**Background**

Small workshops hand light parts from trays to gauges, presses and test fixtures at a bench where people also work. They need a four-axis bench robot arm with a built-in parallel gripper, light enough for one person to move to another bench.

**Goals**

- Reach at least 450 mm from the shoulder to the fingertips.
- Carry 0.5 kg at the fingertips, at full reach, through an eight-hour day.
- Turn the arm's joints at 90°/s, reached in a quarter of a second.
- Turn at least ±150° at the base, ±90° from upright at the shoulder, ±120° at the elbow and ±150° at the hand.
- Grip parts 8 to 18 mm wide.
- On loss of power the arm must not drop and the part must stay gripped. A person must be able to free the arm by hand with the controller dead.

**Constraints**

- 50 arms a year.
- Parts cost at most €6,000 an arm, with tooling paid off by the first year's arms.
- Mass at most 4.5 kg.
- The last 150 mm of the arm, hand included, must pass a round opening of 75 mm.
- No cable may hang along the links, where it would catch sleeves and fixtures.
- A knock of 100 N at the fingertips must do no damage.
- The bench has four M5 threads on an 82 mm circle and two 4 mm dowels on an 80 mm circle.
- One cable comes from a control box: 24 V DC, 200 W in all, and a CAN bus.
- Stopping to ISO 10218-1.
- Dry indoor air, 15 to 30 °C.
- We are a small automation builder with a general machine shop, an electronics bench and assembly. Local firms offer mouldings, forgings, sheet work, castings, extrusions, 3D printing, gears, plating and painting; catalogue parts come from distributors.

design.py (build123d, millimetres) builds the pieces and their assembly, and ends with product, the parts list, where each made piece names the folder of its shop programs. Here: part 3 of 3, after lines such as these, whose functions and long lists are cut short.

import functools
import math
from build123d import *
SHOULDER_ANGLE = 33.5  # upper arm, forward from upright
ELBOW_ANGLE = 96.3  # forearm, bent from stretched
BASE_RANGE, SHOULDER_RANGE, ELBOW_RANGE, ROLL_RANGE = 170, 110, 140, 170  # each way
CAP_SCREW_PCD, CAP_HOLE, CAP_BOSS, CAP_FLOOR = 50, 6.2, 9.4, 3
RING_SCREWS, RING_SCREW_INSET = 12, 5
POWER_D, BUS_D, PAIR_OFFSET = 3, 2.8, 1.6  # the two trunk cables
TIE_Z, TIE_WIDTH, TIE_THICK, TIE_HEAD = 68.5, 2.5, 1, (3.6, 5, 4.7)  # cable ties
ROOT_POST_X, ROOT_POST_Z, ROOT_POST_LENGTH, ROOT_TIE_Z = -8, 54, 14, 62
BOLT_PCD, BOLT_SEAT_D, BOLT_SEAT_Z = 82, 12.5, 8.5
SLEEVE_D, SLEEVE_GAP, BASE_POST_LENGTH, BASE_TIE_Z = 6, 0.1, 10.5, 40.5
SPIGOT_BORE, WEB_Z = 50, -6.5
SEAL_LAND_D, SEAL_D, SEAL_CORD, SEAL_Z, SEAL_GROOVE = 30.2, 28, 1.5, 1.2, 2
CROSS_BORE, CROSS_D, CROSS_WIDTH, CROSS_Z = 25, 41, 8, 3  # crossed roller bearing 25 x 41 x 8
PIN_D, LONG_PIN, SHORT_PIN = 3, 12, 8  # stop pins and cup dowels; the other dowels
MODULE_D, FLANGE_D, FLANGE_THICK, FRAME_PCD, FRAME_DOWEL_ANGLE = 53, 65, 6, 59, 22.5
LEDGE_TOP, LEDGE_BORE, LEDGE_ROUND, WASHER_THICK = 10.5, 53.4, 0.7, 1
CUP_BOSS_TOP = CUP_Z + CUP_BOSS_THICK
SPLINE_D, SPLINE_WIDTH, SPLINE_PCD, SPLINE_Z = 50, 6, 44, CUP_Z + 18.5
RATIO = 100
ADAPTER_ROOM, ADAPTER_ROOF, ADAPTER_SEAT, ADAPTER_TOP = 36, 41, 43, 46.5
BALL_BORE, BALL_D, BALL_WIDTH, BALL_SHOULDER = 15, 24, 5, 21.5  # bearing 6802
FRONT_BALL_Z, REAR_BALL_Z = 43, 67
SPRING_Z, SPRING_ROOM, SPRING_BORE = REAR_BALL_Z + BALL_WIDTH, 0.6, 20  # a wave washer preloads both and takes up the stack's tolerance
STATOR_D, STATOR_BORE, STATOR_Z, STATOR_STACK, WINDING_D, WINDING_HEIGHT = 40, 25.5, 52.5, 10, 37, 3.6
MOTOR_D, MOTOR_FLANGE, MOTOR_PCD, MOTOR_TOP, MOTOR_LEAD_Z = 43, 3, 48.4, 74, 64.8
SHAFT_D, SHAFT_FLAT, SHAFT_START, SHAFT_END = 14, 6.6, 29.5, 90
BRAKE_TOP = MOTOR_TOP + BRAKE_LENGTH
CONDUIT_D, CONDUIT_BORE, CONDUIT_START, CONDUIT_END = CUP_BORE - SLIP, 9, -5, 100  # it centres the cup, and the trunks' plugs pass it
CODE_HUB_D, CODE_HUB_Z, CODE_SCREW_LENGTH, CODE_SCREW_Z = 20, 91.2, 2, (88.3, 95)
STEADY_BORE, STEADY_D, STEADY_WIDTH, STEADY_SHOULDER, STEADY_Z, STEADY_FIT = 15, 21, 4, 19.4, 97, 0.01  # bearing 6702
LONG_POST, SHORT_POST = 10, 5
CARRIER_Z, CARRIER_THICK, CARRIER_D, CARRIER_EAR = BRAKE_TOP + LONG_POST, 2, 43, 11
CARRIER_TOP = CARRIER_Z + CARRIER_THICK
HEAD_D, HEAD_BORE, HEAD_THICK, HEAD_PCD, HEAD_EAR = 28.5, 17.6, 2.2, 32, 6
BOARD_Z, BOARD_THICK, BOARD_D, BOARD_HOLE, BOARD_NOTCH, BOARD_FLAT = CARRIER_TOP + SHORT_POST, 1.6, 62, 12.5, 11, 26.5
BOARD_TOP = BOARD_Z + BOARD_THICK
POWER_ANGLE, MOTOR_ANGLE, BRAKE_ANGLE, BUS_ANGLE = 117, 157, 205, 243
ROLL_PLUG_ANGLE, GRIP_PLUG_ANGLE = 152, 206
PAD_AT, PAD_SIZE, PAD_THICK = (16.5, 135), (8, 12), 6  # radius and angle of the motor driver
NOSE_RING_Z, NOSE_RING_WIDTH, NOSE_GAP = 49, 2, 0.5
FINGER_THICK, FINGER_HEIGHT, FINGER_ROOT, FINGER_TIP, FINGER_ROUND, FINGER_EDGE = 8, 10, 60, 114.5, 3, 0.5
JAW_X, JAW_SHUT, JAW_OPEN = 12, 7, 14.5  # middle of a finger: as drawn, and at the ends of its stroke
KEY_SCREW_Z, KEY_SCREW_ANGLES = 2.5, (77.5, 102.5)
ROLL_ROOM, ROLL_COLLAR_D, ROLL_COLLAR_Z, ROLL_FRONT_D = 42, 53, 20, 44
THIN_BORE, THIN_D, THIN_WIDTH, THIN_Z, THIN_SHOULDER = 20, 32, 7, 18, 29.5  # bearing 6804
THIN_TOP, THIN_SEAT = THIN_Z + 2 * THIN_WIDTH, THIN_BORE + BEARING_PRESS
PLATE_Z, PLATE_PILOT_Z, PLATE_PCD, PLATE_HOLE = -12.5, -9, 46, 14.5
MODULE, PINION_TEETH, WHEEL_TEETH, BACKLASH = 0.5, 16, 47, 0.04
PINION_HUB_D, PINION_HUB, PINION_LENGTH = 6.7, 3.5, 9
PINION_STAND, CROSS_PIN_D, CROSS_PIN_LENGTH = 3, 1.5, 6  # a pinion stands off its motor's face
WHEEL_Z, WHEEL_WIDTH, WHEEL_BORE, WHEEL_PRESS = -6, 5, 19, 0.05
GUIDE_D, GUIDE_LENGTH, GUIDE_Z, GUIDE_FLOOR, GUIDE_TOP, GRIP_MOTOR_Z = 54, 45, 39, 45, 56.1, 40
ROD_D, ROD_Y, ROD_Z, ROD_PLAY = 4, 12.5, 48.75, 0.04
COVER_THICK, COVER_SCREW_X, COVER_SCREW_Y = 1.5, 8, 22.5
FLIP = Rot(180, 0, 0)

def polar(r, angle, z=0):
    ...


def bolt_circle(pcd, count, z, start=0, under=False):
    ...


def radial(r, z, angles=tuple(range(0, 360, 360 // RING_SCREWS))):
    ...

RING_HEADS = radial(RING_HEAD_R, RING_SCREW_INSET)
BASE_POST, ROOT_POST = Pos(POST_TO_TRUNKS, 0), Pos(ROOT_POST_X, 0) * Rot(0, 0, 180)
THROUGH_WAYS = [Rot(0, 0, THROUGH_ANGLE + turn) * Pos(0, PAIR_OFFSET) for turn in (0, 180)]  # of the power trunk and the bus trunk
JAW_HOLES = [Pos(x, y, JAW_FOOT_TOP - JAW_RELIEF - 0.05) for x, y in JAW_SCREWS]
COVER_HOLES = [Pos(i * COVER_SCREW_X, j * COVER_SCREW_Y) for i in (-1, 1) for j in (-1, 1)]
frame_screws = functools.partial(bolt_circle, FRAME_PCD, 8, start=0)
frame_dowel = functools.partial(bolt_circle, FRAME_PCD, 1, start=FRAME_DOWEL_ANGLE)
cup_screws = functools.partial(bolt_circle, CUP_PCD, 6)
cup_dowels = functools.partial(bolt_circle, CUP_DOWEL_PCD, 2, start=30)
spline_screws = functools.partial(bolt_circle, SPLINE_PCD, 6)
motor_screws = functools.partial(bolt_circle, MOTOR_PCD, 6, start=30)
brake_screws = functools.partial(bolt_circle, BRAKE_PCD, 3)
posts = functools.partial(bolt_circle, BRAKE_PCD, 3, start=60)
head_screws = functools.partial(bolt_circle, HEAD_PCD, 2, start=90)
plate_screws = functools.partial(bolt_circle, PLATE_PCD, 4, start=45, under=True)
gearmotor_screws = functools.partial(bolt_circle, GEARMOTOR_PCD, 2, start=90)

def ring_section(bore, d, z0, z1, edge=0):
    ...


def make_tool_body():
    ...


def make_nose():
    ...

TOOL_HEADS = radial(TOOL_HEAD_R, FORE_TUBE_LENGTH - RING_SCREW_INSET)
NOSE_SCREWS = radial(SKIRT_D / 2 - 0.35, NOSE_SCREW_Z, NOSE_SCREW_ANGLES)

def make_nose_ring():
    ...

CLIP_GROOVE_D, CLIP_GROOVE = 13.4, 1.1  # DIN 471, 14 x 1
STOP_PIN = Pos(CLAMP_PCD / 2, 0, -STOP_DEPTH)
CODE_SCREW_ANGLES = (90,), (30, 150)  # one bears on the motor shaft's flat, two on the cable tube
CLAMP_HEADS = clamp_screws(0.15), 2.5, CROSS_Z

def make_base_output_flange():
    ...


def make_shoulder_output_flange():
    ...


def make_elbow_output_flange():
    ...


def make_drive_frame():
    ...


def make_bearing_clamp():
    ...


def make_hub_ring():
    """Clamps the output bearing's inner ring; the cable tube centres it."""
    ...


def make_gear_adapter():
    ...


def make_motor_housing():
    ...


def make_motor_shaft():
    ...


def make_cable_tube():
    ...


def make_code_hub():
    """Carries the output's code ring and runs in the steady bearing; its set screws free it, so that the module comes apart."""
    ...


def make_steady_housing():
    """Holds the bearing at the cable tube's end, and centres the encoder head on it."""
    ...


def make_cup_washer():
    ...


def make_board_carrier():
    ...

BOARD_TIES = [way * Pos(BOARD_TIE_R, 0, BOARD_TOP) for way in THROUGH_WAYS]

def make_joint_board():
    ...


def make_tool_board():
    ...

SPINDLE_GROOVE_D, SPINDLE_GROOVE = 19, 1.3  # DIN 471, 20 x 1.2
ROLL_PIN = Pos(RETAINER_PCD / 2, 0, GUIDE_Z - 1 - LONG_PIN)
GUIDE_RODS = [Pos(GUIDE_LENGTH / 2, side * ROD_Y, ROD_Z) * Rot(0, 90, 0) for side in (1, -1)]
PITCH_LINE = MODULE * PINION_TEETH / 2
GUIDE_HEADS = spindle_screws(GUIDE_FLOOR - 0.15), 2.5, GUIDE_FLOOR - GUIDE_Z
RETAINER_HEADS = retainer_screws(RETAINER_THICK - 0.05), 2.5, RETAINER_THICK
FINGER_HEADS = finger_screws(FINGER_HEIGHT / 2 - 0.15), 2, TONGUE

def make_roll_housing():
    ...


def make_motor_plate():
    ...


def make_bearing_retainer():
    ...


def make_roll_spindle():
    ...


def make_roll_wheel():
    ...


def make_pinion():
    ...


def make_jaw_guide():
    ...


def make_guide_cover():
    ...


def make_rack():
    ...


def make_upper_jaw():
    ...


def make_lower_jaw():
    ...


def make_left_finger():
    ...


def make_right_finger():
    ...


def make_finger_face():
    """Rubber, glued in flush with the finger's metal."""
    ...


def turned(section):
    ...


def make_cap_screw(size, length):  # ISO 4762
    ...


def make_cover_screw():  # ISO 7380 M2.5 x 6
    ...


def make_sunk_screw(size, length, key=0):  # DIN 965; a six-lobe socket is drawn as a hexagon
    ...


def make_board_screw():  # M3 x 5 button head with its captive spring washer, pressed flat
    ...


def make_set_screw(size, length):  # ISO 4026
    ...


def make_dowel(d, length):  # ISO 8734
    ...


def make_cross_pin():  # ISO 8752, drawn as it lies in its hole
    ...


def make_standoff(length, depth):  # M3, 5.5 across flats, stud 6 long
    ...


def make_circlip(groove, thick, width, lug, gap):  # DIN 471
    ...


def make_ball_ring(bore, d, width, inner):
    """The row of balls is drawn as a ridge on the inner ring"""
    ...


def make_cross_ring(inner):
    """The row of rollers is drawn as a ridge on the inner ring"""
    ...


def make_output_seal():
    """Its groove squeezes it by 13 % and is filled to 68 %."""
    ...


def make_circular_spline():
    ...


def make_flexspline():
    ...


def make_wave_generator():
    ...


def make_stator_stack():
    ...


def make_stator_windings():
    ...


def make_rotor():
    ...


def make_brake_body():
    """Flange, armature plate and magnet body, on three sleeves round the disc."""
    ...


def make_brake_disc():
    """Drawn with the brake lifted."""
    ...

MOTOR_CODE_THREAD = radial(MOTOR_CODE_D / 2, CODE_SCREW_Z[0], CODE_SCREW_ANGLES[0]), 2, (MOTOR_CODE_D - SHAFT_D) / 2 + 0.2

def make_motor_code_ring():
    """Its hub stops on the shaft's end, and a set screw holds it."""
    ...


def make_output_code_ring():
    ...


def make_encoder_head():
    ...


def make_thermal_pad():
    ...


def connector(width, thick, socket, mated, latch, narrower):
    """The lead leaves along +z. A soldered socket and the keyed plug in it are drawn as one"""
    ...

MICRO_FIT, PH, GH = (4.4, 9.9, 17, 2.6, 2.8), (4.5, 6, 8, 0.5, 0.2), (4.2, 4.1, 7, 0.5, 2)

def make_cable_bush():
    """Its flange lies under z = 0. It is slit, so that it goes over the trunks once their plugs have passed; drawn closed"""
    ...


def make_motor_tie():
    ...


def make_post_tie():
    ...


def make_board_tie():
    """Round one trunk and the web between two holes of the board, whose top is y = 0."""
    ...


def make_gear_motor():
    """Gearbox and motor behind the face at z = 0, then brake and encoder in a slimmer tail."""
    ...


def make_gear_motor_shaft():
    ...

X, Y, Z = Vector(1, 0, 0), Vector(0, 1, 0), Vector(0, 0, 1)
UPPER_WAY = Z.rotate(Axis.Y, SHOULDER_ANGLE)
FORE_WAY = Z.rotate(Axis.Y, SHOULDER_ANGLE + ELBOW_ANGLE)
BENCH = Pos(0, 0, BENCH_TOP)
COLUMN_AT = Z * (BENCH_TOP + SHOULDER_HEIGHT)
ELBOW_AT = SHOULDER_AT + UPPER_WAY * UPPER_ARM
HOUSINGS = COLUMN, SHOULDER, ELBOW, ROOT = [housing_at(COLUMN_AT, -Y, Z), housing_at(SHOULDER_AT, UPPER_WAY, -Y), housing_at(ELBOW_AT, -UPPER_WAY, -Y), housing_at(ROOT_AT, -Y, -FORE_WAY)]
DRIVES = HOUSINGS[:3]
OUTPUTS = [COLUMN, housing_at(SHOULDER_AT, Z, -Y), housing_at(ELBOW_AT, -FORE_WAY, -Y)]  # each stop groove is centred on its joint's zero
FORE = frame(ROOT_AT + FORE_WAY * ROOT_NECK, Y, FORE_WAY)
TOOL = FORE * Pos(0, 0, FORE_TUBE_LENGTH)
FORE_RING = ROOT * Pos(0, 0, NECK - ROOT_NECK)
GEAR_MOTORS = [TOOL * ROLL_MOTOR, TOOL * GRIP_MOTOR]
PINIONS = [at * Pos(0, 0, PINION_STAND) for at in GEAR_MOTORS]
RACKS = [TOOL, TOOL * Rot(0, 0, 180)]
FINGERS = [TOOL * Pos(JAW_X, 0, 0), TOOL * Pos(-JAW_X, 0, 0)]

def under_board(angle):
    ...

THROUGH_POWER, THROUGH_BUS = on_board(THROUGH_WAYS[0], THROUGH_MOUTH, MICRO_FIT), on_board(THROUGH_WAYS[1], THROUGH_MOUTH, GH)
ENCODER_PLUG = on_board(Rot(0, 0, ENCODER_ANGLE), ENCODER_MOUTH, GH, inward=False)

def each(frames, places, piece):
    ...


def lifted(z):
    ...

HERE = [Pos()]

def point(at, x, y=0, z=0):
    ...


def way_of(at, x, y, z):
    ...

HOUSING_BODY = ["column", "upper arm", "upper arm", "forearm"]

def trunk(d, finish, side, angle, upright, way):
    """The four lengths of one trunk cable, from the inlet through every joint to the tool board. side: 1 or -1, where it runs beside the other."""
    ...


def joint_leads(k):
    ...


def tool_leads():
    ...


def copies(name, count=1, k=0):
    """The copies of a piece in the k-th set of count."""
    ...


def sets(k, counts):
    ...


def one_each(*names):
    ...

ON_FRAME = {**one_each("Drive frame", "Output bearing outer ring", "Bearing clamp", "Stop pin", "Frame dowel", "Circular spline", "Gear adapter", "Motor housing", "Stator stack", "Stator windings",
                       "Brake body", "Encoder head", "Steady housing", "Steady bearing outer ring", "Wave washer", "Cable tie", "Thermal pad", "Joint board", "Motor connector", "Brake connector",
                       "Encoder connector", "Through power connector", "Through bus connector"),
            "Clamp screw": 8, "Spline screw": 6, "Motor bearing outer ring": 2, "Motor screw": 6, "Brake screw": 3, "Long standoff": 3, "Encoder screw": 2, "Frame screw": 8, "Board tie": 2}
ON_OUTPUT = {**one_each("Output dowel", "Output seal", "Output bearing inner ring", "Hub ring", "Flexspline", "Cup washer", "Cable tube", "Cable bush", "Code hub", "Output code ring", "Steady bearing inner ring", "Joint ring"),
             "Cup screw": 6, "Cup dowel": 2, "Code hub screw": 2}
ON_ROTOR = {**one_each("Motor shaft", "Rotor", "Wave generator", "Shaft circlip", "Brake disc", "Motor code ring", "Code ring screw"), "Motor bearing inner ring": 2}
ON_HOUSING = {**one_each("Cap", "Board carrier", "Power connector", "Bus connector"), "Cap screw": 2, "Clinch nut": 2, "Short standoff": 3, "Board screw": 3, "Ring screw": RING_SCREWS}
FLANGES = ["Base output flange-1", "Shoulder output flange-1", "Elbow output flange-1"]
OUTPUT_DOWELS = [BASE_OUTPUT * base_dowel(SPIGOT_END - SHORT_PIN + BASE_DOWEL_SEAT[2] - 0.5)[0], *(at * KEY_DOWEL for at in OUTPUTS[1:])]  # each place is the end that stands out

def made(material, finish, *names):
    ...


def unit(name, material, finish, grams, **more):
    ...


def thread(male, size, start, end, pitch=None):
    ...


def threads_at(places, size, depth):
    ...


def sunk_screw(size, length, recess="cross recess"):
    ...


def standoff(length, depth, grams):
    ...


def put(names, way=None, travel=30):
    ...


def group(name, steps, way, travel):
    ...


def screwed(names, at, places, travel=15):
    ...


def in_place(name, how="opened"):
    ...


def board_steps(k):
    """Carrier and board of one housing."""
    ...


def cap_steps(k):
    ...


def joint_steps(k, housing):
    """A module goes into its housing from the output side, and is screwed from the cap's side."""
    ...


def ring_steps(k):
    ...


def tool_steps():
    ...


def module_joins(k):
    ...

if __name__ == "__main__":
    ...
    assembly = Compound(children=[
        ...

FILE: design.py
        *each([FORE], TOOL_HEADS, make_sunk_screw(2.5, 6)),  # Tool screw
        *each(DRIVES, HERE, make_drive_frame()),  # Drive frame

        *each(DRIVES, frame_dowel(FLANGE_THICK - SHORT_PIN / 2), make_dowel(PIN_D, SHORT_PIN)),  # Frame dowel
        *each(DRIVES, frame_screws(LEDGE_TOP), make_cap_screw(3, 10)),  # Frame screw
        *each(DRIVES, lifted(CROSS_Z), make_cross_ring(False)),  # Output bearing outer ring
        *each(OUTPUTS, lifted(CROSS_Z), make_cross_ring(True)),  # Output bearing inner ring
        *each(DRIVES, HERE, make_bearing_clamp()),  # Bearing clamp
        *each(DRIVES, CLAMP_HEADS[0], make_sunk_screw(2.5, 8, 2)),  # Clamp screw
        *each([at * STOP_PIN for at in DRIVES] + [TOOL * ROLL_PIN], HERE, make_dowel(PIN_D, LONG_PIN)),  # Stop pin
        OUTPUTS[0] * make_base_output_flange(),  # Base output flange-1
        OUTPUTS[1] * make_shoulder_output_flange(),  # Shoulder output flange-1
        OUTPUTS[2] * make_elbow_output_flange(),  # Elbow output flange-1
        *each(OUTPUT_DOWELS, [FLIP], make_dowel(PIN_D, SHORT_PIN)),  # Output dowel
        *each(OUTPUTS, cup_dowels(CUP_BOSS_TOP - LONG_PIN - 0.2), make_dowel(PIN_D, LONG_PIN)),  # Cup dowel
        *each(OUTPUTS, lifted(SEAL_Z), make_output_seal()),  # Output seal
        *each(OUTPUTS, HERE, make_hub_ring()),  # Hub ring
        *each(OUTPUTS, HERE, make_flexspline()),  # Flexspline
        *each(OUTPUTS, lifted(CUP_BOSS_TOP), make_cup_washer()),  # Cup washer
        *each(OUTPUTS, cup_screws(CUP_BOSS_TOP + WASHER_THICK), make_cap_screw(3, 16)),  # Cup screw
        *each(OUTPUTS, HERE, make_cable_tube()),  # Cable tube
        *each(OUTPUTS, lifted(WEB_Z), make_cable_bush()),  # Cable bush
        *each(OUTPUTS, HERE, make_code_hub()),  # Code hub
        *each(OUTPUTS, radial(CONDUIT_D / 2 + CODE_SCREW_LENGTH, CODE_SCREW_Z[1], CODE_SCREW_ANGLES[1]), make_set_screw(2, CODE_SCREW_LENGTH)),  # Code hub screw
        *each(OUTPUTS, HERE, make_output_code_ring()),  # Output code ring
        *each(OUTPUTS, lifted(STEADY_Z), make_ball_ring(STEADY_BORE, STEADY_D, STEADY_WIDTH, True)),  # Steady bearing inner ring
        *each(DRIVES, lifted(STEADY_Z), make_ball_ring(STEADY_BORE, STEADY_D, STEADY_WIDTH, False)),  # Steady bearing outer ring
        *each(DRIVES, HERE, make_steady_housing()),  # Steady housing
        *each(DRIVES, HERE, make_circular_spline()),  # Circular spline
        *each(DRIVES, HERE, make_wave_generator()),  # Wave generator
        *each(DRIVES, lifted(SPLINE_Z - 1), make_circlip(CLIP_GROOVE_D, 1, 2.1, 3.5, 3.3)),  # Shaft circlip
        *each(DRIVES, HERE, make_gear_adapter()),  # Gear adapter
        *each(DRIVES, spline_screws(ADAPTER_SEAT), make_cap_screw(3, 16)),  # Spline screw
        *each(DRIVES, lifted(FRONT_BALL_Z) + lifted(REAR_BALL_Z), make_ball_ring(BALL_BORE, BALL_D, BALL_WIDTH, False)),  # Motor bearing outer ring
        *each(DRIVES, lifted(FRONT_BALL_Z) + lifted(REAR_BALL_Z), make_ball_ring(BALL_BORE, BALL_D, BALL_WIDTH, True)),  # Motor bearing inner ring
        *each(DRIVES, lifted(SPRING_Z), turned(ring_section(SPRING_BORE - 0.4, BALL_D - 0.4, 0, SPRING_ROOM))),  # Wave washer
        *each(DRIVES, HERE, make_motor_shaft()),  # Motor shaft
        *each(DRIVES, HERE, make_rotor()),  # Rotor
        *each(DRIVES, HERE, make_stator_stack()),  # Stator stack
        *each(DRIVES, HERE, make_stator_windings()),  # Stator windings
        *each(DRIVES, HERE, make_motor_housing()),  # Motor housing
        *each(DRIVES, motor_screws(ADAPTER_TOP + MOTOR_FLANGE), make_cap_screw(2.5, 8)),  # Motor screw
        *each(DRIVES, lifted(TIE_Z), make_motor_tie()),  # Cable tie
        *each([BENCH * BASE_POST * Pos(0, 0, BASE_TIE_Z), ROOT * ROOT_POST * Pos(0, 0, ROOT_TIE_Z)], HERE, make_post_tie()),  # Short cable tie
        *each(DRIVES, [tie * Plane.YZ.offset(-TIE_WIDTH / 2).location for tie in BOARD_TIES], make_board_tie()),  # Board tie
        *each(DRIVES, HERE, make_brake_body()),  # Brake body
        *each(DRIVES, HERE, make_brake_disc()),  # Brake disc
        *each(DRIVES, brake_screws(BRAKE_TOP), make_cap_screw(2.5, 16)),  # Brake screw
        *each(DRIVES, HERE, make_motor_code_ring()),  # Motor code ring
        *each(DRIVES, radial(SHAFT_FLAT + 2 * CODE_SCREW_LENGTH, CODE_SCREW_Z[0], CODE_SCREW_ANGLES[0]), make_set_screw(2, 2 * CODE_SCREW_LENGTH)),  # Code ring screw
        *each(DRIVES, posts(BRAKE_TOP), make_standoff(LONG_POST, 6)),  # Long standoff
        *each(HOUSINGS, lifted(CARRIER_Z), make_board_carrier()),  # Board carrier
        *each(HOUSINGS, bolt_circle(CAP_SCREW_PCD, 2, CARRIER_Z, 90, under=True), turned([(3, -0.9), (4.2, -0.9), (4.2, 0), (6.3, 0), (6.3, 1.5), (3, 1.5)])),  # Clinch nut
        *each(DRIVES, HERE, make_encoder_head()),  # Encoder head
        *each(DRIVES, head_screws(CARRIER_TOP), make_cap_screw(2, 4)),  # Encoder screw
        *each(DRIVES, [Pos(polar(*PAD_AT, CARRIER_TOP)) * Rot(0, 0, PAD_AT[1])], make_thermal_pad()),  # Thermal pad
        *each(HOUSINGS, posts(CARRIER_TOP), make_standoff(SHORT_POST, 3.5)),  # Short standoff
        *each([ROOT], posts(CARRIER_Z), turned(ring_section(3, 4, -6, 0))),  # Insert
        *each(DRIVES, lifted(BOARD_Z), make_joint_board()),  # Joint board
        ROOT * Pos(0, 0, BOARD_Z) * make_tool_board(),  # Tool board-1
        *each(HOUSINGS, posts(BOARD_TOP), make_board_screw()),  # Board screw
        *each(HOUSINGS, [under_board(POWER_ANGLE)], connector(9.65, *MICRO_FIT)),  # Power connector
        *each(HOUSINGS, [under_board(BUS_ANGLE)], connector(9.9, *PH)),  # Bus connector
        *each(DRIVES, [under_board(MOTOR_ANGLE)], connector(18.65, *MICRO_FIT)),  # Motor connector
        *each(DRIVES, [under_board(BRAKE_ANGLE)], connector(5.9, *PH)),  # Brake connector
        *each(DRIVES, [ENCODER_PLUG], connector(10.75, *GH)),  # Encoder connector
        *each(DRIVES, [THROUGH_POWER], connector(9.65, *MICRO_FIT)),  # Through power connector
        *each(DRIVES, [THROUGH_BUS], connector(8.25, *GH)),  # Through bus connector
        ROOT * under_board(ROLL_PLUG_ANGLE) * connector(17.9, *PH),  # Tool motor connector-1
        ROOT * under_board(GRIP_PLUG_ANGLE) * connector(17.9, *PH),  # Grip motor connector-1
        TOOL * make_tool_body(),  # Tool body-1
        *each([TOOL], radial(ROLL_ROOM / 2 + 5.5, KEY_SCREW_Z, KEY_SCREW_ANGLES), make_set_screw(2.5, 5)),  # Key screw
        TOOL * make_roll_housing(),  # Roll housing-1
        TOOL * make_motor_plate(),  # Motor plate-1
        *each([TOOL], plate_screws(PLATE_Z), make_cap_screw(2, 6)),  # Plate screw
        GEAR_MOTORS[0] * make_gear_motor(),  # Gear motor-1
        GEAR_MOTORS[0] * make_gear_motor_shaft(),  # Gear motor shaft-1
        GEAR_MOTORS[1] * make_gear_motor(),  # Grip motor-1
        GEAR_MOTORS[1] * make_gear_motor_shaft(),  # Grip motor shaft-1
        *each([GEAR_MOTORS[0] * Pos(0, 0, PLATE_PILOT_Z - PLATE_Z), TOOL * Pos(0, 0, GUIDE_FLOOR - 2)], gearmotor_screws(0), make_cap_screw(1.6, 6)),  # Gear motor screw
        *each(PINIONS, HERE, make_pinion()),  # Pinion
        *each(PINIONS, radial(CROSS_PIN_LENGTH / 2, PINION_HUB / 2, [0]), make_cross_pin()),  # Pinion pin
        *each([TOOL], lifted(THIN_Z) + lifted(THIN_Z + THIN_WIDTH), make_ball_ring(THIN_BORE, THIN_D, THIN_WIDTH, False)),  # Roll bearing outer ring
        *each([TOOL], lifted(THIN_Z) + lifted(THIN_Z + THIN_WIDTH), make_ball_ring(THIN_BORE, THIN_D, THIN_WIDTH, True)),  # Roll bearing inner ring
        TOOL * Pos(0, 0, THIN_TOP) * make_bearing_retainer(),  # Bearing retainer-1
        *each([TOOL * Pos(0, 0, THIN_TOP)], RETAINER_HEADS[0], make_sunk_screw(2.5, 6)),  # Retainer screw
        TOOL * make_roll_spindle(),  # Roll spindle-1
        TOOL * Pos(0, 0, THIN_Z - 1.2) * make_circlip(SPINDLE_GROOVE_D, 1.2, 2.6, 4, 3.6),  # Spindle circlip-1
        TOOL * Pos(0, 0, WHEEL_Z) * Rot(0, 0, 180) * make_roll_wheel(),  # Roll wheel-1
        TOOL * make_jaw_guide(),  # Jaw guide-1
        *each([TOOL], GUIDE_HEADS[0], make_sunk_screw(2.5, 10)),  # Guide screw
        *each([TOOL], [place * FLIP for place in GUIDE_RODS], make_dowel(ROD_D, GUIDE_LENGTH)),  # Guide rod
        *each(RACKS, HERE, make_rack()),  # Rack
        RACKS[0] * Pos(JAW_X, 0, 0) * make_upper_jaw(),  # Upper jaw-1
        RACKS[1] * Pos(JAW_X, 0, 0) * make_lower_jaw(),  # Lower jaw-1
        *each([at * Pos(JAW_X, 0, 0) for at in RACKS], JAW_HOLES, make_sunk_screw(2.5, 8)),  # Jaw screw
        TOOL * Pos(0, 0, GUIDE_TOP) * make_guide_cover(),  # Guide cover-1
        *each([TOOL * Pos(0, 0, GUIDE_TOP + COVER_THICK)], COVER_HOLES, make_cover_screw()),  # Cover screw
        FINGERS[0] * make_left_finger(),  # Left finger-1
        FINGERS[1] * make_right_finger(),  # Right finger-1
        *each([at * Pos(JAW_X, 0, 0) for at in RACKS], HERE, make_finger_face()),  # Finger face
        *each(FINGERS, FINGER_HEADS[0], make_sunk_screw(2, 8)),  # Finger screw
        TOOL * make_nose(),  # Nose-1
        TOOL * make_nose_ring(),  # Nose ring-1
        *each([TOOL], NOSE_SCREWS, make_sunk_screw(2, 6)),  # Nose screw
    ])

    REDUCER = "strain wave reducer, cup component set 14, 100 to 1, 7.8 N m, hollow wave generator, bore 14"
    MOTOR = "frameless torque motor 40 x 10, bore 17, 24 V, 0.125 N m, 2.7 A, peak 0.35 N m, with winding thermistor"
    CROSS = "crossed roller bearing 25 x 41 x 8, split outer ring, 3.83 kN"
    BRAKE = "spring-applied brake, slim, 0.3 N m, 24 V 5 W, bore 14, 41 x 12"
    ENCODER = "dual magnetic ring encoder, hollow, absolute 17 bit, two opposite sensors a ring, 3.3 V, SPI"
    GEAR_MOTOR = "planetary gear motor 16 mm, 24 V, 80 rpm, 0.3 N m, 0.3 A, encoder, spring-applied brake 24 V 1.5 W, ball bearings, cross-drilled shaft"
    GRIP_GEAR_MOTOR = "planetary gear motor 16 mm, 24 V, 40 rpm, 0.6 N m, 0.3 A, encoder, spring-applied brake 24 V 1.5 W, ball bearings, cross-drilled shaft"
    STEADY = "thin ball bearing 6702 ZZ, 15 x 21 x 4"
    INLET_SOCKET = "round panel socket M16 x 1 with its nut, GX16 pattern, 8 pins, 5 A each"
    JOINTS = ["base", "shoulder", "elbow"]
    JAW_TRAVEL = math.radians(PITCH_LINE)  # mm for a degree of the pinion
    FINGERTIPS = point(TOOL, 0, 0, FINGER_TIP - 8)

    product = {
        "name": "Four-axis bench robot arm with parallel gripper",
        "yearly": 50,
        "pieces": {
            **made("aluminium A356", "#f2f4f7 paint", "Column housing", "Arm housing"),
            **made("PA12", "#f2f4f7 paint", "Base", "Root housing", "Cap", "Tool body", "Nose"),
            **made("aluminium 6061-T6", "#15161b anodised", "Upper tube", "Forearm tube"),
            **made("aluminium 6061-T6", "aluminium", "Base output flange", "Shoulder output flange", "Elbow output flange", "Drive frame", "Bearing clamp", "Hub ring"),
            **made("aluminium 6061-T6", "aluminium", "Gear adapter", "Motor housing", "Cable tube", "Code hub", "Steady housing"),
            **made("aluminium 6061-T6", "aluminium", "Roll housing", "Motor plate", "Roll spindle", "Jaw guide"),
            **made("aluminium 7075-T6", "aluminium", "Upper jaw", "Lower jaw", "Left finger", "Right finger", "Guide cover"),
            **made("aluminium 5052-H32", "aluminium", "Board carrier", "Bearing retainer"),
            **made("acetal (POM)", "#d3122c plastic", "Joint ring", "Nose ring"),
            **made("stainless steel 303", "stainless steel", "Motor shaft"),
            **made("stainless steel 420", "stainless steel", "Roll wheel", "Pinion"),
            **made("stainless steel 304", "stainless steel", "Cup washer", "Base ring"),
            **made("brass C360", "brass", "Rack"),
            **made("FR4", "green", "Joint board", "Tool board"),
            "Circular spline": unit(REDUCER, "cast iron", "grey steel", 45),
            "Flexspline": unit(REDUCER, "alloy steel", "bright steel", 18),
            "Wave generator": unit(REDUCER, "bearing steel", "bright steel", 27),
            "Stator stack": unit(MOTOR, "laminated silicon steel", "steel", 46),
            "Stator windings": unit(MOTOR, "copper, potted", "copper", 24),
            "Rotor": unit(MOTOR, "steel ring with neodymium magnets", "nickel", 26),
            "Output bearing outer ring": unit(CROSS, "bearing steel", "ground steel", 29),
            "Output bearing inner ring": unit(CROSS, "bearing steel", "ground steel", 21),
            "Brake body": unit(BRAKE, "mild steel S235", "zinc steel", 60, threads=threads_at(posts(BRAKE_TOP), 3, 6.7)),
            "Brake disc": unit(BRAKE, "steel hub, disc with linings", "black linings", 6),
            "Encoder head": unit(ENCODER, "glass-epoxy board", "green", 3, threads=threads_at(head_screws(CARRIER_Z), 2, HEAD_THICK)),
            "Motor code ring": unit("magnetic code ring 28 x 14 on a set screw hub, for the motor's encoder", "bonded ferrite on aluminium", "black", 7, threads=threads_at(*MOTOR_CODE_THREAD)),
            "Output code ring": unit("magnetic code ring 21 x 16 for the output's encoder", "bonded ferrite", "black", 0.7),
            "Gear motor": unit(GEAR_MOTOR, "steel", "zinc steel", 60, threads=threads_at(gearmotor_screws(0), 1.6, 4)),
            "Gear motor shaft": unit(GEAR_MOTOR, "steel", "steel", 1.5),
            "Grip motor": unit(GRIP_GEAR_MOTOR, "steel", "zinc steel", 60, threads=threads_at(gearmotor_screws(0), 1.6, 4)),
            "Grip motor shaft": unit(GRIP_GEAR_MOTOR, "steel", "steel", 1.5),
            "Steady bearing outer ring": unit(STEADY, "bearing steel", "ground steel", 2), "Steady bearing inner ring": unit(STEADY, "bearing steel", "ground steel", 1.4),
            "Motor bearing outer ring": {"bought": "BEARING 6802"}, "Motor bearing inner ring": {"bought": "BEARING 6802"},  # all ball bearings are the sealed kind
            "Roll bearing outer ring": {"bought": "BEARING 6804"}, "Roll bearing inner ring": {"bought": "BEARING 6804"},
            "Output seal": {"bought": "ORING 28x1.5", "material": "rubber NBR"},
            "Shaft circlip": unit("shaft circlip DIN 471 14 x 1, groove 13.4 x 1.1", "spring steel", "blackened spring steel", 0.65, flexible=True),
            "Spindle circlip": unit("shaft circlip DIN 471 20 x 1.2, groove 19 x 1.3", "spring steel", "blackened spring steel", 1.3, flexible=True),
            "Thermal pad": unit("thermal gap pad 8 x 12 x 6, self-adhesive, 5 W/m K", "silicone", "grey rubber", 1.8),
            "Wave washer": unit("wave spring washer for bearing 6802, 23.6 x 19.6 x 0.3, 50 N", "spring steel", "blackened spring steel", 0.3),  # 1.5 high when free; drawn as a ring at its working height
            "Supply socket": unit(INLET_SOCKET, "zinc alloy, nickel plated", "nickel", 11.5, threads=[thread(True, 16, (0, 0, 0), (0, 0, 11.5), 1)]),
            "Supply socket nut": unit(INLET_SOCKET, "brass, nickel plated", "nickel", 1.4, threads=[thread(False, 16, (0, 0, 0), (0, 0, 2), 1)]),
            "Finger face": unit("nitrile rubber pad 9 x 34 x 1, 70 Shore A, cut to size", "rubber NBR", "black rubber", 0.4),
            "Cable bush": unit("open push-in cable bush for a 9 mm hole, bore 7.4, nylon", "pa66", "black plastic", 0.2),
            "Base sleeve": unit("round spacer M3 x 6, plain, outside 6, stainless", "stainless steel 303", "stainless steel", 0.95),
            "Bench sleeve": unit("round spacer M5 x 8.5, plain, outside 8, stainless", "stainless steel 303", "stainless steel", 1.8),
            "Pinion pin": unit("slotted spring pin ISO 8752 1.5 x 6, heavy duty, 1.58 kN", "spring steel", "oiled spring steel", 0.05, flexible=True),
            "Cable tie": unit("cable tie 2.5 x 200, nylon, 80 N", "pa66", "natural white nylon", 0.5, flexible=True),
            **dict.fromkeys(("Short cable tie", "Board tie"), unit("cable tie 2.5 x 100, nylon, 80 N", "pa66", "natural white nylon", 0.2, flexible=True)),
            **dict.fromkeys(("Stop pin", "Cup dowel"), unit("hardened dowel pin 3 m6 x 12, steel, ISO 8734", "hardened steel, 60 HRC", "ground steel", 0.67)),
            **dict.fromkeys(("Frame dowel", "Output dowel"), unit("hardened dowel pin 3 m6 x 8, steel, ISO 8734", "hardened steel, 60 HRC", "ground steel", 0.44)),
            "Guide rod": unit("hardened dowel pin 4 m6 x 45, steel, ISO 8734", "hardened steel, 60 HRC", "ground steel", 4.4),
            "Power connector": unit("Micro-Fit 3.0 upright header with plug, 2 poles, 8.5 A", "PA6", "black plastic", 1.2),
            "Through power connector": unit("Micro-Fit 3.0 right-angle header with plug, 2 poles, 8.5 A", "PA6", "black plastic", 1.2),
            "Motor connector": unit("Micro-Fit 3.0 upright header with plug, 5 poles, 8.5 A", "PA6", "black plastic", 2.4),
            "Bus connector": unit("JST PH upright header with plug, 4 poles, 2 A", "PA6", "white plastic", 0.5),
            "Brake connector": unit("JST PH upright header with plug, 2 poles, 2 A", "PA6", "white plastic", 0.3),
            "Tool motor connector": unit("JST PH upright header with plug, 8 poles, 2 A", "PA6", "white plastic", 0.9),
            "Grip motor connector": unit("JST PH upright header with plug, 8 poles, 2 A", "PA6", "white plastic", 0.9),
            "Through bus connector": unit("JST GH side-entry header with plug, 4 poles, 1 A", "PA6", "white plastic", 0.3),
            "Encoder connector": unit("JST GH side-entry header with plug, 6 poles, 1 A", "PA6", "white plastic", 0.4),
            "Long standoff": standoff(LONG_POST, 6, 2.2), "Short standoff": standoff(SHORT_POST, 3.5, 1.2),
            "Board screw": unit("button head screw M3 with captive spring washer, 4.5 under the washer, A2", "stainless steel 304", "stainless steel", 0.6, threads=[thread(True, 3, (0, 0, 0), (0, 0, -4.5))]),
            "Ring screw": sunk_screw(4, 8, "six-lobe socket"), "Forearm screw": sunk_screw(4, 8), "Finger screw": sunk_screw(2, 8), "Nose screw": sunk_screw(2, 6),
            **{name: sunk_screw(2.5, length) for name, length in {"Tool screw": 6, "Retainer screw": 6, "Jaw screw": 8, "Guide screw": 10}.items()},
            "Clamp screw": {**sunk_screw(2.5, 8), "bought": "countersunk screw ISO 14581 M2.5x8, six-lobe socket, class 10.9, zinc plated", "material": "bolt steel 23MnB4", "finish": "zinc steel"},
            "Cap screw": {"bought": "ISO4762 M3x8", "finish": "stainless steel"},
            **{name: {"bought": size} for name, size in {
                "Bench bolt": "ISO4017 M5x16", "Bench washer": "ISO7089 M5", "Base screw": "ISO4762 M3x12", "Frame screw": "ISO4762 M3x10", "Cup screw": "ISO4762 M3x16",
                "Spline screw": "ISO4762 M3x16", "Motor screw": "ISO4762 M2.5x8", "Brake screw": "ISO4762 M2.5x16", "Encoder screw": "ISO4762 M2x4", "Plate screw": "ISO4762 M2x6",
                "Gear motor screw": "ISO4762 M1.6x6", "Cover screw": "ISO7380 M2.5x6", "Key screw": "ISO4026 M2.5x5", "Code hub screw": "ISO4026 M2x2", "Code ring screw": "ISO4026 M2x4",
                "Clinch nut": "CLINCH M3", "Insert": "INSERT M3x6"}.items()},
        },
        "bodies": {
            "base": ["Base-1", FLANGES[0], *sets(0, ON_OUTPUT)],
            "column": ["Column housing-1", *sets(0, ON_FRAME), *sets(0, ON_HOUSING), FLANGES[1], *sets(1, ON_OUTPUT)],
            "upper arm": ["Arm housing-1", "Arm housing-2", "Upper tube-1", *sets(1, ON_FRAME), *sets(1, ON_HOUSING), *sets(2, ON_FRAME), *sets(2, ON_HOUSING)],
            "forearm": [FLANGES[2], *sets(2, ON_OUTPUT), *sets(3, ON_HOUSING), "Stop pin-4", "Short cable tie-2", *sets(0, {
                **one_each("Root housing", "Tool board", "Forearm tube", "Tool body", "Roll housing", "Motor plate", "Gear motor", "Bearing retainer", "Tool motor connector", "Grip motor connector"), "Insert": 3,
                "Forearm screw": RING_SCREWS, "Tool screw": RING_SCREWS, "Key screw": 2, "Plate screw": 4, "Gear motor screw": 2, "Roll bearing outer ring": 2, "Retainer screw": 4})],
            "nose": ["Grip motor-1", *copies("Gear motor screw", 2, 1), *sets(0, {
                **one_each("Roll spindle", "Spindle circlip", "Roll wheel", "Jaw guide", "Guide cover", "Nose", "Nose ring"), "Roll bearing inner ring": 2, "Guide screw": 4, "Guide rod": 2, "Cover screw": 4, "Nose screw": 4})],  # the nose ring is only captive
            "left jaw": ["Rack-1", "Upper jaw-1", "Left finger-1", "Finger face-1", *sets(0, {"Jaw screw": 2, "Finger screw": 2})],
            "right jaw": ["Rack-2", "Lower jaw-1", "Right finger-1", "Finger face-2", *sets(1, {"Jaw screw": 2, "Finger screw": 2})],
            **{f"{name} rotor": sets(k, ON_ROTOR) for k, name in enumerate(JOINTS)},
            "roll pinion": ["Gear motor shaft-1", "Pinion-1", "Pinion pin-1"],
            "grip pinion": ["Grip motor shaft-1", "Pinion-2", "Pinion pin-2"],
        },
        "joins": [
            *(join for k in range(3) for join in module_joins(k)),
            *([nut, f"Board carrier-{k + 1}", "press"] for k in range(4) for nut in copies("Clinch nut", 2, k)),
            *([insert, "Root housing-1", "press"] for insert in copies("Insert", 3)),  # knurled and melted in
            *([plug, "Tool board-1", "solder"] for plug in ("Power connector-4", "Bus connector-4", "Tool motor connector-1", "Grip motor connector-1")),
            *([ring, "Roll spindle-1", "press"] for ring in copies("Roll bearing inner ring", 2)),
            *([rod, "Jaw guide-1", "press"] for rod in copies("Guide rod", 2)),
            *([sleeve, "Base-1", "glue"] for sleeve in (*copies("Base sleeve", 6), *copies("Bench sleeve", 4))),
            *([f"Pinion pin-{k + 1}", host, "press"] for k, shaft in enumerate(("Gear motor shaft-1", "Grip motor shaft-1")) for host in (shaft, f"Pinion-{k + 1}")),
            ["Stop pin-4", "Roll housing-1", "press"], ["Roll wheel-1", "Roll spindle-1", "press"], ["Short cable tie-1", "Base-1", "tie"], ["Short cable tie-2", "Root housing-1", "tie"],
            ["Finger face-1", "Left finger-1", "glue"], ["Finger face-2", "Right finger-1", "glue"],
        ],
        "joints": [
            {"name": "base", "type": "hinge", "on": "base", "moves": "column", "at": COLUMN.position, "axis": Z, "range": [-BASE_RANGE, BASE_RANGE]},
            {"name": "shoulder", "type": "hinge", "on": "column", "moves": "upper arm", "at": COLUMN_AT, "axis": Y, "range": [-SHOULDER_RANGE - SHOULDER_ANGLE, SHOULDER_RANGE - SHOULDER_ANGLE]},
            {"name": "elbow", "type": "hinge", "on": "upper arm", "moves": "forearm", "at": ELBOW_AT, "axis": Y, "range": [-ELBOW_RANGE - ELBOW_ANGLE, ELBOW_RANGE - ELBOW_ANGLE]},
            {"name": "roll", "type": "hinge", "on": "forearm", "moves": "nose", "at": point(TOOL, 0, 0, NOSE_RING_Z), "axis": FORE_WAY, "range": [-ROLL_RANGE, ROLL_RANGE]},
            {"name": "grip", "type": "slide", "on": "nose", "moves": "left jaw", "at": point(TOOL, 0, ROD_Y, ROD_Z), "axis": Y, "range": [JAW_SHUT - JAW_X, JAW_OPEN - JAW_X]},
            {"name": "right jaw", "type": "slide", "on": "nose", "moves": "right jaw", "at": point(TOOL, 0, -ROD_Y, ROD_Z), "axis": -Y, "range": [JAW_SHUT - JAW_X, JAW_OPEN - JAW_X]},
            *({"name": f"{name} rotor", "type": "hinge", "on": HOUSING_BODY[k], "moves": f"{name} rotor", "at": point(DRIVES[k], 0, 0, STATOR_Z), "axis": way_of(DRIVES[k], 0, 0, 1)} for k, name in enumerate(JOINTS)),
            {"name": "roll pinion", "type": "hinge", "on": "forearm", "moves": "roll pinion", "at": GEAR_MOTORS[0].position, "axis": FORE_WAY},
            {"name": "grip pinion", "type": "hinge", "on": "nose", "moves": "grip pinion", "at": GEAR_MOTORS[1].position, "axis": FORE_WAY},
        ],
        # the ranges of the turning joints are the controller's; their pins stop them 2 degrees further on, before the cables come to harm
        # the shoulder's last 2 degrees each way are for an arm that stands at the bench's edge; the controller knows where the bench is
        "stops": [{"joint": "grip", "at": end - JAW_X, "between": ["Rack-1", "Jaw guide-1"]} for end in (JAW_SHUT, JAW_OPEN)],
        "couples": [
            *({"follows": f"{name} rotor", "drive": name, "ratio": sense * RATIO, "between": [f"Wave generator-{k + 1}", f"Flexspline-{k + 1}"], "unit": True} for k, (name, sense) in enumerate(zip(JOINTS, (1, -1, 1)))),
            {"follows": "roll pinion", "drive": "roll", "ratio": -WHEEL_TEETH / PINION_TEETH, "between": ["Pinion-1", "Roll wheel-1"]},
            {"follows": "grip pinion", "drive": "grip", "ratio": -1 / JAW_TRAVEL, "between": ["Pinion-2", "Rack-1"]},
            {"follows": "right jaw", "drive": "grip pinion", "ratio": -JAW_TRAVEL, "between": ["Rack-2", "Pinion-2"]},
        ],
        # J1 to J3: the motor gives 0.125 N m x 100 x 70 % = 8.7 N m; the reducer is rated 7.8 N m, and takes 11 on average, 28 in starting and 54 for a moment; peak 0.35 N m x 100 x 70 %
        #   stretched out with its payload, the shoulder holds 7.5 N m and its seal adds 0.25, which is the rating; 0.4 kg m2 brought to 90 deg/s in 0.25 s adds 2.5, so 10.3 of the peak's 24; the brake holds 30 N m
        #   the cup's six screws, class 12.9 at 2 N m, hold 21 N m at the least and its two dowels 30 more; the frame's eight hold 75 N m, and the base's six, on their sleeves, 55
        #   at its rating a joint loses 13 W, through frame, housing and tube at about 2.5 K/W; the winding's thermistor cuts the current back from 100 C
        #   at rest the brake takes the load and the motor is off; once lifted, its coil is held at half voltage
        # roll: 0.3 N m x 47 / 16 x 90 %; the wheel's press fit holds 4 N m at its loosest, and a pinion's pin 3
        # grip: 0.6 N m on a pitch radius of 4, shared by two racks, x 90 % for the mesh and 64 % for the greased rods; at a friction of 0.15 two bare fingers would hold 13 N, and a stop at full speed takes 19 or more, so they have rubber faces
        #   once it has gripped, its brake falls in and the motor is off, so that the wound-up gearing keeps the grip through a stop or a loss of power
        # roll and grip count from their stops, which they seek at half current
        "drives": [
            *({"joint": name, "by": [f"Stator stack-{k + 1}", f"Rotor-{k + 1}"], "rated": 7.8, "peak": 24, "speed": 90, "brake": True} for k, name in enumerate(JOINTS)),
            {"joint": "roll", "by": ["Gear motor-1", "Gear motor shaft-1"], "rated": 0.79, "peak": 1.2, "speed": 160, "brake": True},
            {"joint": "grip", "by": ["Grip motor-1", "Grip motor shaft-1"], "rated": 43, "peak": 64, "speed": 16, "brake": True},
        ],
        "tools": [{"on": "Nose-1", "at": FINGERTIPS, "payload_kg": 0.5}],
        # Rails, from the control box through the GX16 socket; the arm has no mains and no cells:
        #   motor rail 24 V 8 A, fused, on two pins each way; the box clamps it at 28 V in braking, and its two-channel stop relay cuts and empties its plus, so that the brakes fall in
        #     the bridges step it down, so it carries their power and not their phase currents: 1.4 A a joint at the rating and 5 A in all; the controller shares the 8 A out among the peaks
        #   logic rail 24 V 1 A, fused, which stays on; each board makes its 3.3 V 0.3 A from it
        #   release line 24 V 0.7 A, from the logic rail through a hold-to-run button on the box, which works only with the motor rail cut
        #   red trunk, 2 x 1 mm2: motor rail and the one ground; black trunk, 4 x 0.14 mm2: logic rail, release line and CAN; both run inlet - J1 - J2 - J3 - tool board
        # Each joint board: DRV8316 (8 A peak) and thermistor input - blue lead - motor (2.7 A, peak 7.6 A); MOSFET - red lead - brake (0.2 A); SPI - grey lead - the head that reads both code rings
        # Tool board: two DRV8871 (limited to 0.5 A), two counter inputs and two MOSFETs - grey leads - roll and grip gear motors (0.3 A) with their encoders and brakes (0.06 A)
        # The release line lifts the brakes of J1, J2, J3 and the roll with no drive power and no controller, while a hand holds the arm; the grip's brake stays on
        #   it also closes a relay on each joint board that shorts the motor's phases, so that the arm sinks slowly; nothing else may short them
        # Service plug, kept at the base: when the box is dead it goes into the supply socket, and feeds the release line from any 24 V source through its own hold-to-run button
        # A trunk is loose PTFE wires in a braid, tied at both ends of the length that twists; its plug (8.7 or 7.5 across) passes the cable tube, the red one first. Each is drawn as one round cable
        "cables": [*trunk(POWER_D, "red plastic", 1, POWER_ANGLE, MICRO_FIT, THROUGH_WAYS[0]), *trunk(BUS_D, "black plastic", -1, BUS_ANGLE, PH, THROUGH_WAYS[1]),
                   *(lead for k in range(3) for lead in joint_leads(k)), *tool_leads()],

        # every screw into metal goes in with a medium thread locker; seals, teeth, rods and heels get lithium grease; the trunks are threaded joint by joint, plugged and tied before the caps go on
        # a drive frame and an output flange are faced to the measured rings of one output bearing, and stay with it
        "order": [
            put("Base-1"), put(copies("Bench sleeve", 4), Z), put(copies("Base sleeve", 6), Z), put("Base ring-1", -Z, 60), put("Supply socket-1", X, 25), put("Supply socket nut-1", -X),
            *group("column", joint_steps(0, "Column housing-1"), Z, 40),
            put(copies("Base screw", 6), -Z, 70), in_place("Short cable tie-1", "tied"),
            *({"put": [f"{name}-{k + 1}"], "path": [Z * 20, polar(40, 45 + 90 * k)]} for name in ("Bench washer", "Bench bolt") for k in range(4)),
            *group("shoulder", joint_steps(1, "Arm housing-1"), -Y, 40), *ring_steps(0),
            put("Upper tube-1", UPPER_WAY), *ring_steps(1),
            *group("elbow", joint_steps(2, "Arm housing-2"), UPPER_WAY, 40), *ring_steps(2),
            *group("root", [put("Root housing-1"), put(copies("Insert", 3), -FORE_WAY), *board_steps(3)], Y, 40), *ring_steps(3),
            put("Forearm tube-1", FORE_WAY), *screwed(copies("Forearm screw", RING_SCREWS), FORE_RING, RING_HEADS),
            *group("tool", tool_steps(), FORE_WAY, 80), *screwed(copies("Tool screw", RING_SCREWS), FORE, TOOL_HEADS),
            *(step for k in range(4) for step in cap_steps(k)),
        ],
        "show": [
            {"move": {"base": -40, "shoulder": 12, "elbow": 20, "grip": JAW_OPEN - JAW_X}, "seconds": 1.4},
            {"move": {"grip": JAW_SHUT - JAW_X}, "seconds": 0.6},
            {"move": {"base": 20, "shoulder": -40, "elbow": -25, "roll": 90}, "seconds": 1.2},
            {"move": {"base": 100, "shoulder": 12, "elbow": 20, "roll": -90}, "seconds": 1.5},
            {"move": {"grip": JAW_OPEN - JAW_X}, "seconds": 0.6},
            {"move": {"base": 0, "shoulder": 0, "elbow": 0, "roll": 0, "grip": 0}, "seconds": 1.5},
        ],
        "carries": [{"on": ["Left finger-1", "Right finger-1"], "newtons": 5}],
        "stands": False,
        "mounted": ["Base-1", *copies("Bench bolt", 4)],
        "spec": {"grams": 3500, "volts": 24, "watts": 200, "mates": [["Base-1", f"PCD {BOLT_PCD}"]],
                 "loads": [{"on": name, "newtons": 50, "way": way_of(TOOL, 0, 1, 0), "at": point(at, 0, 0, FINGER_TIP - 8)} for name, at in zip(("Left finger-1", "Right finger-1"), FINGERS)]},  # a knock of 100 N on the fingertips
    }
